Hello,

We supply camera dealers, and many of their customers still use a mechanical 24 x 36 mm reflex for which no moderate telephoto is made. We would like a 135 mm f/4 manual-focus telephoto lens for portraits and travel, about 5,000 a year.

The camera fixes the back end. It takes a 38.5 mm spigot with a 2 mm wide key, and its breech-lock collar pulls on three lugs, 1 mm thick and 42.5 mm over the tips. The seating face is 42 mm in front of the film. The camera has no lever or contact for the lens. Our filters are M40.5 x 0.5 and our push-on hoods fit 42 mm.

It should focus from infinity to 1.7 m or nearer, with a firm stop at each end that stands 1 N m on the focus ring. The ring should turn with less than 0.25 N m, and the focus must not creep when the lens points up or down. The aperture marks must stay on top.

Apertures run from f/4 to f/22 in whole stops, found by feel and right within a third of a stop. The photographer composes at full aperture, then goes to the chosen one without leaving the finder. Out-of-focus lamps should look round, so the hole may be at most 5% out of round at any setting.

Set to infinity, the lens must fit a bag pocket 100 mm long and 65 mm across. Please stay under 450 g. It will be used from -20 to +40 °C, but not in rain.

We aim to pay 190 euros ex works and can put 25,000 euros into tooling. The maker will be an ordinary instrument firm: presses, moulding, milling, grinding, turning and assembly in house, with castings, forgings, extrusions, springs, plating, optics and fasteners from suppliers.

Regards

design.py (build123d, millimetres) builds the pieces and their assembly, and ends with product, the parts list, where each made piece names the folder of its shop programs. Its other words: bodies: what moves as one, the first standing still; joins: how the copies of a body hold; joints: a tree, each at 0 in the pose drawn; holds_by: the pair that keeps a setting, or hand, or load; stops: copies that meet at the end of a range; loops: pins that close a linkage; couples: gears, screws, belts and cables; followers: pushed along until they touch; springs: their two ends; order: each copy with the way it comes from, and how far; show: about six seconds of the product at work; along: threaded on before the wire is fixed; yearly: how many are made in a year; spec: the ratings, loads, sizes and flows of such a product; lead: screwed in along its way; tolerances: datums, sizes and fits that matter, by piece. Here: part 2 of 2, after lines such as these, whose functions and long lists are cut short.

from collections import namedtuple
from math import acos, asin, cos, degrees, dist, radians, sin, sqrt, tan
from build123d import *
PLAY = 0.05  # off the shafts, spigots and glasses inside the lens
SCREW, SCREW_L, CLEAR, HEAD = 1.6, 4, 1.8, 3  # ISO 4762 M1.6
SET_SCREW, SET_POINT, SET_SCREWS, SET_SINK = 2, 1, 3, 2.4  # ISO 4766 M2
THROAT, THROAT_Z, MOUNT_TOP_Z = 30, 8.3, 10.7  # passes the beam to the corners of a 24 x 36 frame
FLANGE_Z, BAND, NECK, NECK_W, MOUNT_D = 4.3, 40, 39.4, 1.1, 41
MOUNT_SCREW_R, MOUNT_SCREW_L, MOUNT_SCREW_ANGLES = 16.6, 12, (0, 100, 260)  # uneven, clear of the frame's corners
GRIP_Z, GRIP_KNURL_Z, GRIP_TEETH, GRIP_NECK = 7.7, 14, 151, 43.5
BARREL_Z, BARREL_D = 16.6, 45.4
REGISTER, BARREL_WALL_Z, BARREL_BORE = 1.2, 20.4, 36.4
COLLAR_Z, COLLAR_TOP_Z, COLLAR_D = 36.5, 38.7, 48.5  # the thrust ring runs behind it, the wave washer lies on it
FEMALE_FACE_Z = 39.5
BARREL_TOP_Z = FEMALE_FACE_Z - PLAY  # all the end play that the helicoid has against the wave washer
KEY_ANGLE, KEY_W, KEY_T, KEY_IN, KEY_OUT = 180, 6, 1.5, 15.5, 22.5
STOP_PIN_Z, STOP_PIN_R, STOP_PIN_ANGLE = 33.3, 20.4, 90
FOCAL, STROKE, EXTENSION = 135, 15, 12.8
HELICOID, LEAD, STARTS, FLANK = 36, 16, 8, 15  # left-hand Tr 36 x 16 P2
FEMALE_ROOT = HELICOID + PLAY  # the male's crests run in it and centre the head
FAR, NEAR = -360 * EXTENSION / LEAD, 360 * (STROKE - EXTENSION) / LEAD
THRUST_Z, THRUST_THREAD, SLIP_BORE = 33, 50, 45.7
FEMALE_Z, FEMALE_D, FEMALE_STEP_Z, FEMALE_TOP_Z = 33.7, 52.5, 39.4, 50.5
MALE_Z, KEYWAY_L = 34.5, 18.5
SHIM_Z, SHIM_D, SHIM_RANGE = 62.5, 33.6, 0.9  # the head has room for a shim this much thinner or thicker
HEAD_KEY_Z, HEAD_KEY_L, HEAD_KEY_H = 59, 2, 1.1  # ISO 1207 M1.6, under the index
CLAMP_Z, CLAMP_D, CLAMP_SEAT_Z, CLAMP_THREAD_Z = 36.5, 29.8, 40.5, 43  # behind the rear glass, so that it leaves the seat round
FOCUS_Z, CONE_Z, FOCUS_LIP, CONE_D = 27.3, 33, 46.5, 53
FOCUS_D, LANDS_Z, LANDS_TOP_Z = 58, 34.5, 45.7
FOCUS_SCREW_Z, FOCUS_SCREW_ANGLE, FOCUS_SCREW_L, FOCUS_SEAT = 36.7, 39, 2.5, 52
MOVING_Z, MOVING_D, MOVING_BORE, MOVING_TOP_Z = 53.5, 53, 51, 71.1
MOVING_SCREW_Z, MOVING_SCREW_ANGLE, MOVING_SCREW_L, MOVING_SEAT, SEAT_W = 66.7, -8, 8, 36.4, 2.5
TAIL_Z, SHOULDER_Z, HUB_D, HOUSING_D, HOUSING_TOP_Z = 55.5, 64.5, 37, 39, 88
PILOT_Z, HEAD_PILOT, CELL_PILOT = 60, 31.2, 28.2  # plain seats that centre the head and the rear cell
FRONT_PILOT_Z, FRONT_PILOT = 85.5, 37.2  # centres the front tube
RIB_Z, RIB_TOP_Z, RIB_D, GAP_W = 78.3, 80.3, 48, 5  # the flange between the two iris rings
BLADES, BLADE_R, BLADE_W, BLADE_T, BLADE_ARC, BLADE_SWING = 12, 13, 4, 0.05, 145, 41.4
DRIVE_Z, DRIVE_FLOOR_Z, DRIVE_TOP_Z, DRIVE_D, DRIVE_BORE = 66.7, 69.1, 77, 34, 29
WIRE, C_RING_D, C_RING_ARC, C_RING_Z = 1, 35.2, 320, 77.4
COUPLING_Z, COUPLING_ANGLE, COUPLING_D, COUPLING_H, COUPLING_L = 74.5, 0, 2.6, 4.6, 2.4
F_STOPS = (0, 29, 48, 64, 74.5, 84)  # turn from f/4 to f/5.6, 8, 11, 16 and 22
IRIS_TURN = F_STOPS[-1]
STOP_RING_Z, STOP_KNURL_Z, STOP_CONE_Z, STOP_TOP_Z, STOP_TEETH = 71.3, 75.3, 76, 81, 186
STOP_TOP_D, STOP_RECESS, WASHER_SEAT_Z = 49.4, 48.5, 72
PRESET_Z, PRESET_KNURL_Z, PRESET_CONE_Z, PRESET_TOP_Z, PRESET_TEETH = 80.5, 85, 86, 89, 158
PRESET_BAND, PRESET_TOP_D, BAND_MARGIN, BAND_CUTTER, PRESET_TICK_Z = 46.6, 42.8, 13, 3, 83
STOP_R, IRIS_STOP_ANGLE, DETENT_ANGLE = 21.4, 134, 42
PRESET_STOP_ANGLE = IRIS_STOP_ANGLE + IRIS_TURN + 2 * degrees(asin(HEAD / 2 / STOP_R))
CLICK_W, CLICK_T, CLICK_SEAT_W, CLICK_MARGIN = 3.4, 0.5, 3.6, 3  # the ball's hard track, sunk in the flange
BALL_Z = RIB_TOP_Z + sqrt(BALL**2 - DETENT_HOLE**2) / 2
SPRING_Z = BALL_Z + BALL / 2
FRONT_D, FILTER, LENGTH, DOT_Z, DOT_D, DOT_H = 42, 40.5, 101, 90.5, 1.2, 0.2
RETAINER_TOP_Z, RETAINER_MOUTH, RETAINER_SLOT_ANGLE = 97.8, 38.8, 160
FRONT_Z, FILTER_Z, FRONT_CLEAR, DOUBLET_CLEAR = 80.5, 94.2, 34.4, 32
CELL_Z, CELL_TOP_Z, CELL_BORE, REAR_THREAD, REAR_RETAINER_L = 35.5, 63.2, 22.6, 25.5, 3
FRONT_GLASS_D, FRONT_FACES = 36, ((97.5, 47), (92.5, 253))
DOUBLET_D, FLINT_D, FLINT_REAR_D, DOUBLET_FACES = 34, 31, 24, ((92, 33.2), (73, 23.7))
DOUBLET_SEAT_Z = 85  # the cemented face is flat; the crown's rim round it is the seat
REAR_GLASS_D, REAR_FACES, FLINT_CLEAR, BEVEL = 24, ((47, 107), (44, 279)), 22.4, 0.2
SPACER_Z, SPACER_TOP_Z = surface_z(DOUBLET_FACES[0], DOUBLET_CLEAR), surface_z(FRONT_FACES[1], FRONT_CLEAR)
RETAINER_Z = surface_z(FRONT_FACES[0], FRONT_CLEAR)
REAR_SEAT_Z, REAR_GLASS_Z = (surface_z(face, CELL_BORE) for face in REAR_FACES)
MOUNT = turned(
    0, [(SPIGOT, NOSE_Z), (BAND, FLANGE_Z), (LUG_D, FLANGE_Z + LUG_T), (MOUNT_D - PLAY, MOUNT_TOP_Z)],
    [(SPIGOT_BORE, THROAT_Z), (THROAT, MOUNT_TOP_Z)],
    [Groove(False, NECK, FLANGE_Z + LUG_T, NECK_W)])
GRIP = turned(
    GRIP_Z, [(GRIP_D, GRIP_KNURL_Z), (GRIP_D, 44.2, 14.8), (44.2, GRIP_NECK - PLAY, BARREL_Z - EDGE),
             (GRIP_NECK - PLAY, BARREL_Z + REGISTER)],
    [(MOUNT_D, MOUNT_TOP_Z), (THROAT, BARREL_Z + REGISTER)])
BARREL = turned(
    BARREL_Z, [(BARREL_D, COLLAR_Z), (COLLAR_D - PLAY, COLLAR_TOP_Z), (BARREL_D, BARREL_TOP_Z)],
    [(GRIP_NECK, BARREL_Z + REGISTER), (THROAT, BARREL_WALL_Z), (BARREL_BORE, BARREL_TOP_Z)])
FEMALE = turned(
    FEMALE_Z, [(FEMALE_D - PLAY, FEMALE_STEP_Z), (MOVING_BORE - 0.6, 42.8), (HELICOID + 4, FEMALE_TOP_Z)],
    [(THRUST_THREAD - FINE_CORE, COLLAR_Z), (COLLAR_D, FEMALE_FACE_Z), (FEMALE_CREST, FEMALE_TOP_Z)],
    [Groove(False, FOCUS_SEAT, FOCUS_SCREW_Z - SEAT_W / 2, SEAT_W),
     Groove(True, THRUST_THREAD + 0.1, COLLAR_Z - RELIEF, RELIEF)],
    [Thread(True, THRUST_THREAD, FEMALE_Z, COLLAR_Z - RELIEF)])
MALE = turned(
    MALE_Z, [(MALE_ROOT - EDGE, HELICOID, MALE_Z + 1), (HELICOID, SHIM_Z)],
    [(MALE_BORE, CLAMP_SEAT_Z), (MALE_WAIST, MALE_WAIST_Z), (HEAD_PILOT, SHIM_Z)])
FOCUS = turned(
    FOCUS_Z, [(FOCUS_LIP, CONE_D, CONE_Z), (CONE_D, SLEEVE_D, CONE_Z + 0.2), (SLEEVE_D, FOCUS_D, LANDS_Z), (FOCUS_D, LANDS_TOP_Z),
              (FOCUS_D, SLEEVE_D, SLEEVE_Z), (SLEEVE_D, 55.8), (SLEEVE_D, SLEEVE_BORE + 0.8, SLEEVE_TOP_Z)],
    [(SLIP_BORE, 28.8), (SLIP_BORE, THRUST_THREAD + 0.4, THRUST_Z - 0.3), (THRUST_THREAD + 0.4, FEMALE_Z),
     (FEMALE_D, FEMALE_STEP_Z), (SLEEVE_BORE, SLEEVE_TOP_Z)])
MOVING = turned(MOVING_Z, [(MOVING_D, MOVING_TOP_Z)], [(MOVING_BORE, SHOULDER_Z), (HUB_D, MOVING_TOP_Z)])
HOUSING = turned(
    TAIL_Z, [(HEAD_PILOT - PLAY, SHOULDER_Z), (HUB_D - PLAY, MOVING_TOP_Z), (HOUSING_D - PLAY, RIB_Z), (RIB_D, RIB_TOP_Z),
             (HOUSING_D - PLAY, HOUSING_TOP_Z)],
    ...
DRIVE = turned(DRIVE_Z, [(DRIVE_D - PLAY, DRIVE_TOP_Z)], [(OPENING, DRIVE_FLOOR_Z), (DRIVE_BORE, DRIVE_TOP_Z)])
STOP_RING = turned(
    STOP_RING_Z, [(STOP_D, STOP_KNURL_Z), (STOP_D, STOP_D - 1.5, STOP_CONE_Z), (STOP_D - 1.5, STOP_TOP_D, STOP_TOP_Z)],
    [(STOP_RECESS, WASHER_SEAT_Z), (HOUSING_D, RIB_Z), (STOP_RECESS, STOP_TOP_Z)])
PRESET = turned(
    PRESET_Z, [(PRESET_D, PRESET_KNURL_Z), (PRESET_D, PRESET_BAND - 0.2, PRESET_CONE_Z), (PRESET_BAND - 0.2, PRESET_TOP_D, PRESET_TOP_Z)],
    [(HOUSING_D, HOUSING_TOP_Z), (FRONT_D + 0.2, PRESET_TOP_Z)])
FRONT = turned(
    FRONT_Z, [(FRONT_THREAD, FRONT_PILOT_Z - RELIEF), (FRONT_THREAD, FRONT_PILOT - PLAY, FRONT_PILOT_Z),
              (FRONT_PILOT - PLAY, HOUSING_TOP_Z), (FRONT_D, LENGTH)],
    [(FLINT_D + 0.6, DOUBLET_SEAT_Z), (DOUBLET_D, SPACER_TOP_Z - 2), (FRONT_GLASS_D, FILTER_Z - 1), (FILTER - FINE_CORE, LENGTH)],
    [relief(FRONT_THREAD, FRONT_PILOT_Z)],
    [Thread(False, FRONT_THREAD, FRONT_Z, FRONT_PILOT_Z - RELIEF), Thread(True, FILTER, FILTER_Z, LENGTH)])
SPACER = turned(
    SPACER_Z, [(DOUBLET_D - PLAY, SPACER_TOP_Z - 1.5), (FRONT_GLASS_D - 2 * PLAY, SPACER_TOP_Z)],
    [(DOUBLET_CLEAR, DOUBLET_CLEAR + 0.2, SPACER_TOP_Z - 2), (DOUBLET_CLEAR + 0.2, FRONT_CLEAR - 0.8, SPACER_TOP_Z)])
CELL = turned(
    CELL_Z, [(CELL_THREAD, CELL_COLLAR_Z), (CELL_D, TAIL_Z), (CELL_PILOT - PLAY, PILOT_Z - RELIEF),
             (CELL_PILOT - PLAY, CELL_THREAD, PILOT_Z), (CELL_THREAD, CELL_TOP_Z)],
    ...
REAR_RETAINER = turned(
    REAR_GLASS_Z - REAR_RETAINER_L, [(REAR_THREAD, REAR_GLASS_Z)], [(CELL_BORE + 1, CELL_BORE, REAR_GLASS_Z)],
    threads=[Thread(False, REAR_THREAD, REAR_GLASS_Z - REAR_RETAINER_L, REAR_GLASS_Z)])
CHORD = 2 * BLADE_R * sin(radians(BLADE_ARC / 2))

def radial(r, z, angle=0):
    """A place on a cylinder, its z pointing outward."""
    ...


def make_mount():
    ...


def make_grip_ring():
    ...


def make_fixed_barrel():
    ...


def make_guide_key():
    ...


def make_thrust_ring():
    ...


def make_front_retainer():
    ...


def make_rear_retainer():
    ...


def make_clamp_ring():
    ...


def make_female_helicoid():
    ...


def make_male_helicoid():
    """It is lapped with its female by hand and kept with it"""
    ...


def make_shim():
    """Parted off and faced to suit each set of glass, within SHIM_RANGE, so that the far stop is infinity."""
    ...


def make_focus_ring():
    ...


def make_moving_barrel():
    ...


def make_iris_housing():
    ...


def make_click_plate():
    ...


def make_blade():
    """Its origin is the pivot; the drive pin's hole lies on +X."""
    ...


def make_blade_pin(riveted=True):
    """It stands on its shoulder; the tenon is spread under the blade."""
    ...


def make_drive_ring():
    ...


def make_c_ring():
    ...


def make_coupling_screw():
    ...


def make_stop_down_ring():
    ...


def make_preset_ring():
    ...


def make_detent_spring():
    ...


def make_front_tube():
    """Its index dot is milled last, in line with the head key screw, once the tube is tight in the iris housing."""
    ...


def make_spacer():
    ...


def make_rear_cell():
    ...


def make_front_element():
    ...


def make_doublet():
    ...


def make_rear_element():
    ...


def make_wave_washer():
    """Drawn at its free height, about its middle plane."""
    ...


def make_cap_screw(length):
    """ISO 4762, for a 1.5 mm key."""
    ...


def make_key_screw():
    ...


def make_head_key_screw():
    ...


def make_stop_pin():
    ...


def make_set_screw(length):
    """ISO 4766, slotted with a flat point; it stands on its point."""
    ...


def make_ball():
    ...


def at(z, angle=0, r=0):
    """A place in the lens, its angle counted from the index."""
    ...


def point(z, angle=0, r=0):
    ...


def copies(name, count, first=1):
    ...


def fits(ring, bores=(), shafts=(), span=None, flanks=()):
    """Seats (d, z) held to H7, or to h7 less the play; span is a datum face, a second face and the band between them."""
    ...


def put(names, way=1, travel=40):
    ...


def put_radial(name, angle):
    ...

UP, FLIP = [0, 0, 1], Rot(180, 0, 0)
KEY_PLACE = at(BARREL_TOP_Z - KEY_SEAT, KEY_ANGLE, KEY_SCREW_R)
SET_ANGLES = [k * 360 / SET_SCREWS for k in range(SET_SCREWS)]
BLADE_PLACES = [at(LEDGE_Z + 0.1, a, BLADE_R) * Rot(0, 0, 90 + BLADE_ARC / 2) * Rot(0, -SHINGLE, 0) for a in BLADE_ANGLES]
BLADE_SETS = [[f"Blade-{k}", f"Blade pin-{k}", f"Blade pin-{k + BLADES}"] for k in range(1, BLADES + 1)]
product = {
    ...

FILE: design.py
    "stops": [
        {"joint": "focus", "at": FAR, "between": ["Female helicoid-1", "Stop pin-1"]},
        {"joint": "focus", "at": NEAR, "between": ["Female helicoid-1", "Stop pin-1"]},
        {"joint": "iris", "at": 0, "between": ["Stop screw-1", "Iris housing-1"]},
        # the iris stops wherever the preset stands, and the preset pushes a closed iris open; only the extremes are listed
        {"joint": "iris", "at": IRIS_TURN, "between": ["Stop screw-1", "Stop screw-2"]},
        {"joint": "preset", "at": 0, "between": ["Stop screw-2", "Iris housing-1"]},
        {"joint": "preset", "at": -IRIS_TURN, "between": ["Stop screw-2", "Stop screw-1"]},
    ],

    "order": [
        put(["Fixed barrel-1"]), put(["Stop pin-1"]), put(["Guide key-1"]), put(["Key screw-1"]), put(["Wave washer-1"]),
        {"group": "helicoid", "steps": [put(["Female helicoid-1"]), {**put(["Male helicoid-1"], travel=20), "lead": -LEAD, "at": point(0)}]},
        put(["@helicoid"]), put(["Thrust ring-1"], -1), put(["Focus ring-1"], -1, 50),
        *[put_radial(name, FOCUS_SCREW_ANGLE + a) for name, a in zip(copies("Focus set screw", SET_SCREWS), SET_ANGLES)],
        put(["Grip ring-1"], -1), put(["Mount-1"], -1), put(copies("Mount screw", 3), -1),
        *[{"group": f"leaf {k}", "steps": [put([blade]), put([pivot], -1, 3), put([drive], 1, 3)]}
          for k, (blade, pivot, drive) in enumerate(BLADE_SETS, 1)],
        {"group": "stop-down", "steps": [put(["Stop-down ring-1"]), put(["Stop screw-1"])]},
        {"group": "selector", "steps": [put(["Preset ring-1"]), put(["Stop screw-2", "Detent spring-1"], -1), put(["Detent ball-1"], -1)]},
        {"group": "front group", "steps": [put([f"{name}-1"]) for name in ("Front tube", "Doublet", "Spacer", "Front element", "Front retainer")]},
        {"group": "rear group", "steps": [put([f"{name}-1"], -1) for name in ("Rear cell", "Rear element", "Rear retainer")]},
        {"group": "optical head", "steps": [
            # the last blades are flexed and tucked under the first, not dropped straight in
            put(["Iris housing-1"]), *[put([f"@leaf {k}"]) for k in range(BLADES, 0, -1)], put(["Drive ring-1"]), put(["C-ring-1"]),
            put(["@rear group"], -1), put(["Shim-1"], -1), put_radial("Head key screw-1", 0),
            put_radial("Coupling screw-1", COUPLING_ANGLE), put(["@stop-down"], -1), put(["Wave washer-2"], -1), put(["Moving barrel-1"], -1),
            *[put_radial(name, MOVING_SCREW_ANGLE + a) for name, a in zip(copies("Barrel set screw", SET_SCREWS), SET_ANGLES)],
            put(["Click plate-1"]), put(["@selector"]), put(["@front group"])]},
        put(["@optical head"], travel=50), put(["Clamp ring-1"], -1, 50),
    ],
    "show": [
        {"move": {"focus": FAR}, "seconds": 1.5},
        {"move": {"iris": IRIS_TURN}, "seconds": 1},
        {"move": {"iris": 0}, "seconds": 0.7},
        {"move": {"preset": F_STOPS[2] - IRIS_TURN}, "seconds": 0.7},
        {"move": {"focus": NEAR}, "seconds": 1.5},
        {"move": {"iris": F_STOPS[2]}, "seconds": 0.7},
    ],
    "tolerances": {
        "Mount": fits(MOUNT, shafts=[(MOUNT_D, THROAT_Z)]),
        "Grip ring": fits(GRIP, [(MOUNT_D, THROAT_Z)], [(GRIP_NECK, BARREL_Z + REGISTER / 2)]),
        "Fixed barrel": fits(BARREL, [(GRIP_NECK, BARREL_Z + REGISTER / 2)], [(COLLAR_D, COLLAR_Z + 1)],
                             ((COLLAR_D - 2, COLLAR_Z), (2 * STOP_PIN_R, BARREL_TOP_Z), 0.02)),
        "Female helicoid": fits(FEMALE, [(COLLAR_D, COLLAR_Z + 1)], [(FEMALE_D, FEMALE_Z + 1), (FEMALE_D, FEMALE_STEP_Z - 0.8)],
                                ((COLLAR_D + 0.6, COLLAR_Z), (COLLAR_D - 2, FEMALE_FACE_Z), 0.02)),
        "Focus ring": fits(FOCUS, [(FEMALE_D, FEMALE_Z + 1)]),
        "Male helicoid": fits(MALE, [(HEAD_PILOT, PILOT_Z)], [(FEMALE_ROOT, FEMALE_TOP_Z)],
                              flanks=[[-KEY_IN, y * (KEY_W + PLAY) / 2, KEYWAY_L / 2] for y in (1, -1)]),
        "Iris housing": fits(HOUSING, [(CELL_PILOT, TAIL_Z + 1), (DRIVE_D, DRIVE_FLOOR_Z), (FRONT_PILOT, FRONT_PILOT_Z + 1)],
                             [(HEAD_PILOT, PILOT_Z), (HUB_D, DRIVE_FLOOR_Z), (HOUSING_D, COUPLING_Z), (HOUSING_D, PRESET_TICK_Z)],
                             ((HOUSING_D - 1, HOUSING_TOP_Z), (2 * STOP_R, RIB_TOP_Z), 0.05)),
        "Moving barrel": fits(MOVING, [(HUB_D, DRIVE_FLOOR_Z)]),
        "Drive ring": fits(DRIVE, shafts=[(DRIVE_D, COUPLING_Z)]),
        "Stop-down ring": fits(STOP_RING, [(HOUSING_D, COUPLING_Z)]),
        "Preset ring": fits(PRESET, [(HOUSING_D, PRESET_TICK_Z)], span=((HOUSING_D + 2, HOUSING_TOP_Z), (2 * STOP_R, PRESET_Z), 0.05)),
        "Front tube": fits(FRONT, [(DOUBLET_D, DOUBLET_SEAT_Z + 1), (FRONT_GLASS_D, SPACER_TOP_Z)], [(FRONT_PILOT, FRONT_PILOT_Z + 1)]),
        "Spacer": fits(SPACER, shafts=[(DOUBLET_D, SPACER_Z + 1), (FRONT_GLASS_D - PLAY, SPACER_TOP_Z - 0.8)]),
        "Rear cell": fits(CELL, [(REAR_GLASS_D, REAR_SEAT_Z - 0.5)], [(CELL_PILOT, TAIL_Z + 1)]),
    },
    "spec": {"size": [FOCUS_D, FOCUS_D, LENGTH], "grams": 360, "mates": [["Front tube-1", "M40.5x0.5"]],
             "work": [{"drive": "focus", "by": "hand", "out": "extension", "travel": STROKE, "newtons": 3}]},
}

if __name__ == "__main__":
    blade, pin, washer, stop_screw = make_blade(), make_blade_pin(), make_wave_washer(), make_cap_screw(SCREW_L)
    mount_screw, focus_screw, barrel_screw = make_cap_screw(MOUNT_SCREW_L), make_set_screw(FOCUS_SCREW_L), make_set_screw(MOVING_SCREW_L)
    assembly = Compound(children=[
        at(0) * make_mount(),  # Mount-1
        at(GRIP_Z) * make_grip_ring(),  # Grip ring-1
        at(BARREL_Z) * make_fixed_barrel(),  # Fixed barrel-1
        *[at(THROAT_Z, a, MOUNT_SCREW_R) * FLIP * mount_screw for a in MOUNT_SCREW_ANGLES],  # Mount screw
        KEY_PLACE * make_guide_key(),  # Guide key-1
        KEY_PLACE * Pos(0, 0, KEY_T) * make_key_screw(),  # Key screw-1
        at(STOP_PIN_Z, STOP_PIN_ANGLE, STOP_PIN_R) * make_stop_pin(),  # Stop pin-1
        at(FEMALE_Z) * make_female_helicoid(),  # Female helicoid-1
        at((COLLAR_TOP_Z + FEMALE_FACE_Z) / 2) * washer,  # Wave washer-1
        at(THRUST_Z) * make_thrust_ring(),  # Thrust ring-1
        at(FOCUS_Z, FOCUS_SCREW_ANGLE) * make_focus_ring(),  # Focus ring-1
        *[at(0, FOCUS_SCREW_ANGLE + a) * radial(FOCUS_SEAT / 2, FOCUS_SCREW_Z) * focus_screw for a in SET_ANGLES],  # Focus set screw
        at(MALE_Z) * make_male_helicoid(),  # Male helicoid-1
        at(SHIM_Z) * make_shim(),  # Shim-1
        at(TAIL_Z) * make_iris_housing(),  # Iris housing-1
        at(0) * radial((HEAD_PILOT - PLAY) / 2, HEAD_KEY_Z) * make_head_key_screw(),  # Head key screw-1
        at(CLAMP_Z) * make_clamp_ring(),  # Clamp ring-1
        at(RIB_TOP_Z - CLICK_T) * make_click_plate(),  # Click plate-1
        *[place * blade for place in BLADE_PLACES],  # Blade
        *[place * FLIP * pin for place in BLADE_PLACES],  # Blade pin
        *[place * Pos(CHORD, 0, BLADE_T) * pin for place in BLADE_PLACES],  # Blade pin
        at(DRIVE_Z) * make_drive_ring(),  # Drive ring-1
        at(C_RING_Z) * make_c_ring(),  # C-ring-1
        at(0) * radial((DRIVE_D - PLAY) / 2, COUPLING_Z, COUPLING_ANGLE) * make_coupling_screw(),  # Coupling screw-1
        at(STOP_RING_Z) * make_stop_down_ring(),  # Stop-down ring-1
        at(RIB_Z, IRIS_STOP_ANGLE, STOP_R) * stop_screw,  # Stop screw-1
        at((MOVING_TOP_Z + WASHER_SEAT_Z) / 2) * washer,  # Wave washer-2
        at(MOVING_Z, MOVING_SCREW_ANGLE) * make_moving_barrel(),  # Moving barrel-1
        *[at(0, MOVING_SCREW_ANGLE + a) * radial(MOVING_SEAT / 2, MOVING_SCREW_Z) * barrel_screw for a in SET_ANGLES],  # Barrel set screw
        at(PRESET_Z) * make_preset_ring(),  # Preset ring-1
        at(PRESET_Z, PRESET_STOP_ANGLE, STOP_R) * FLIP * stop_screw,  # Stop screw-2
        at(SPRING_Z, DETENT_ANGLE, STOP_R) * make_detent_spring(),  # Detent spring-1
        at(BALL_Z, DETENT_ANGLE, STOP_R) * make_ball(),  # Detent ball-1
        at(FRONT_Z) * make_front_tube(),  # Front tube-1
        at(DOUBLET_FACES[0][0]) * make_doublet(),  # Doublet-1
        at(SPACER_Z) * make_spacer(),  # Spacer-1
        at(FRONT_FACES[0][0]) * make_front_element(),  # Front element-1
        at(RETAINER_Z, RETAINER_SLOT_ANGLE) * make_front_retainer(),  # Front retainer-1
        at(CELL_Z) * make_rear_cell(),  # Rear cell-1
        at(REAR_FACES[0][0]) * make_rear_element(),  # Rear element-1
        at(REAR_RETAINER.base) * make_rear_retainer(),  # Rear retainer-1
    ])
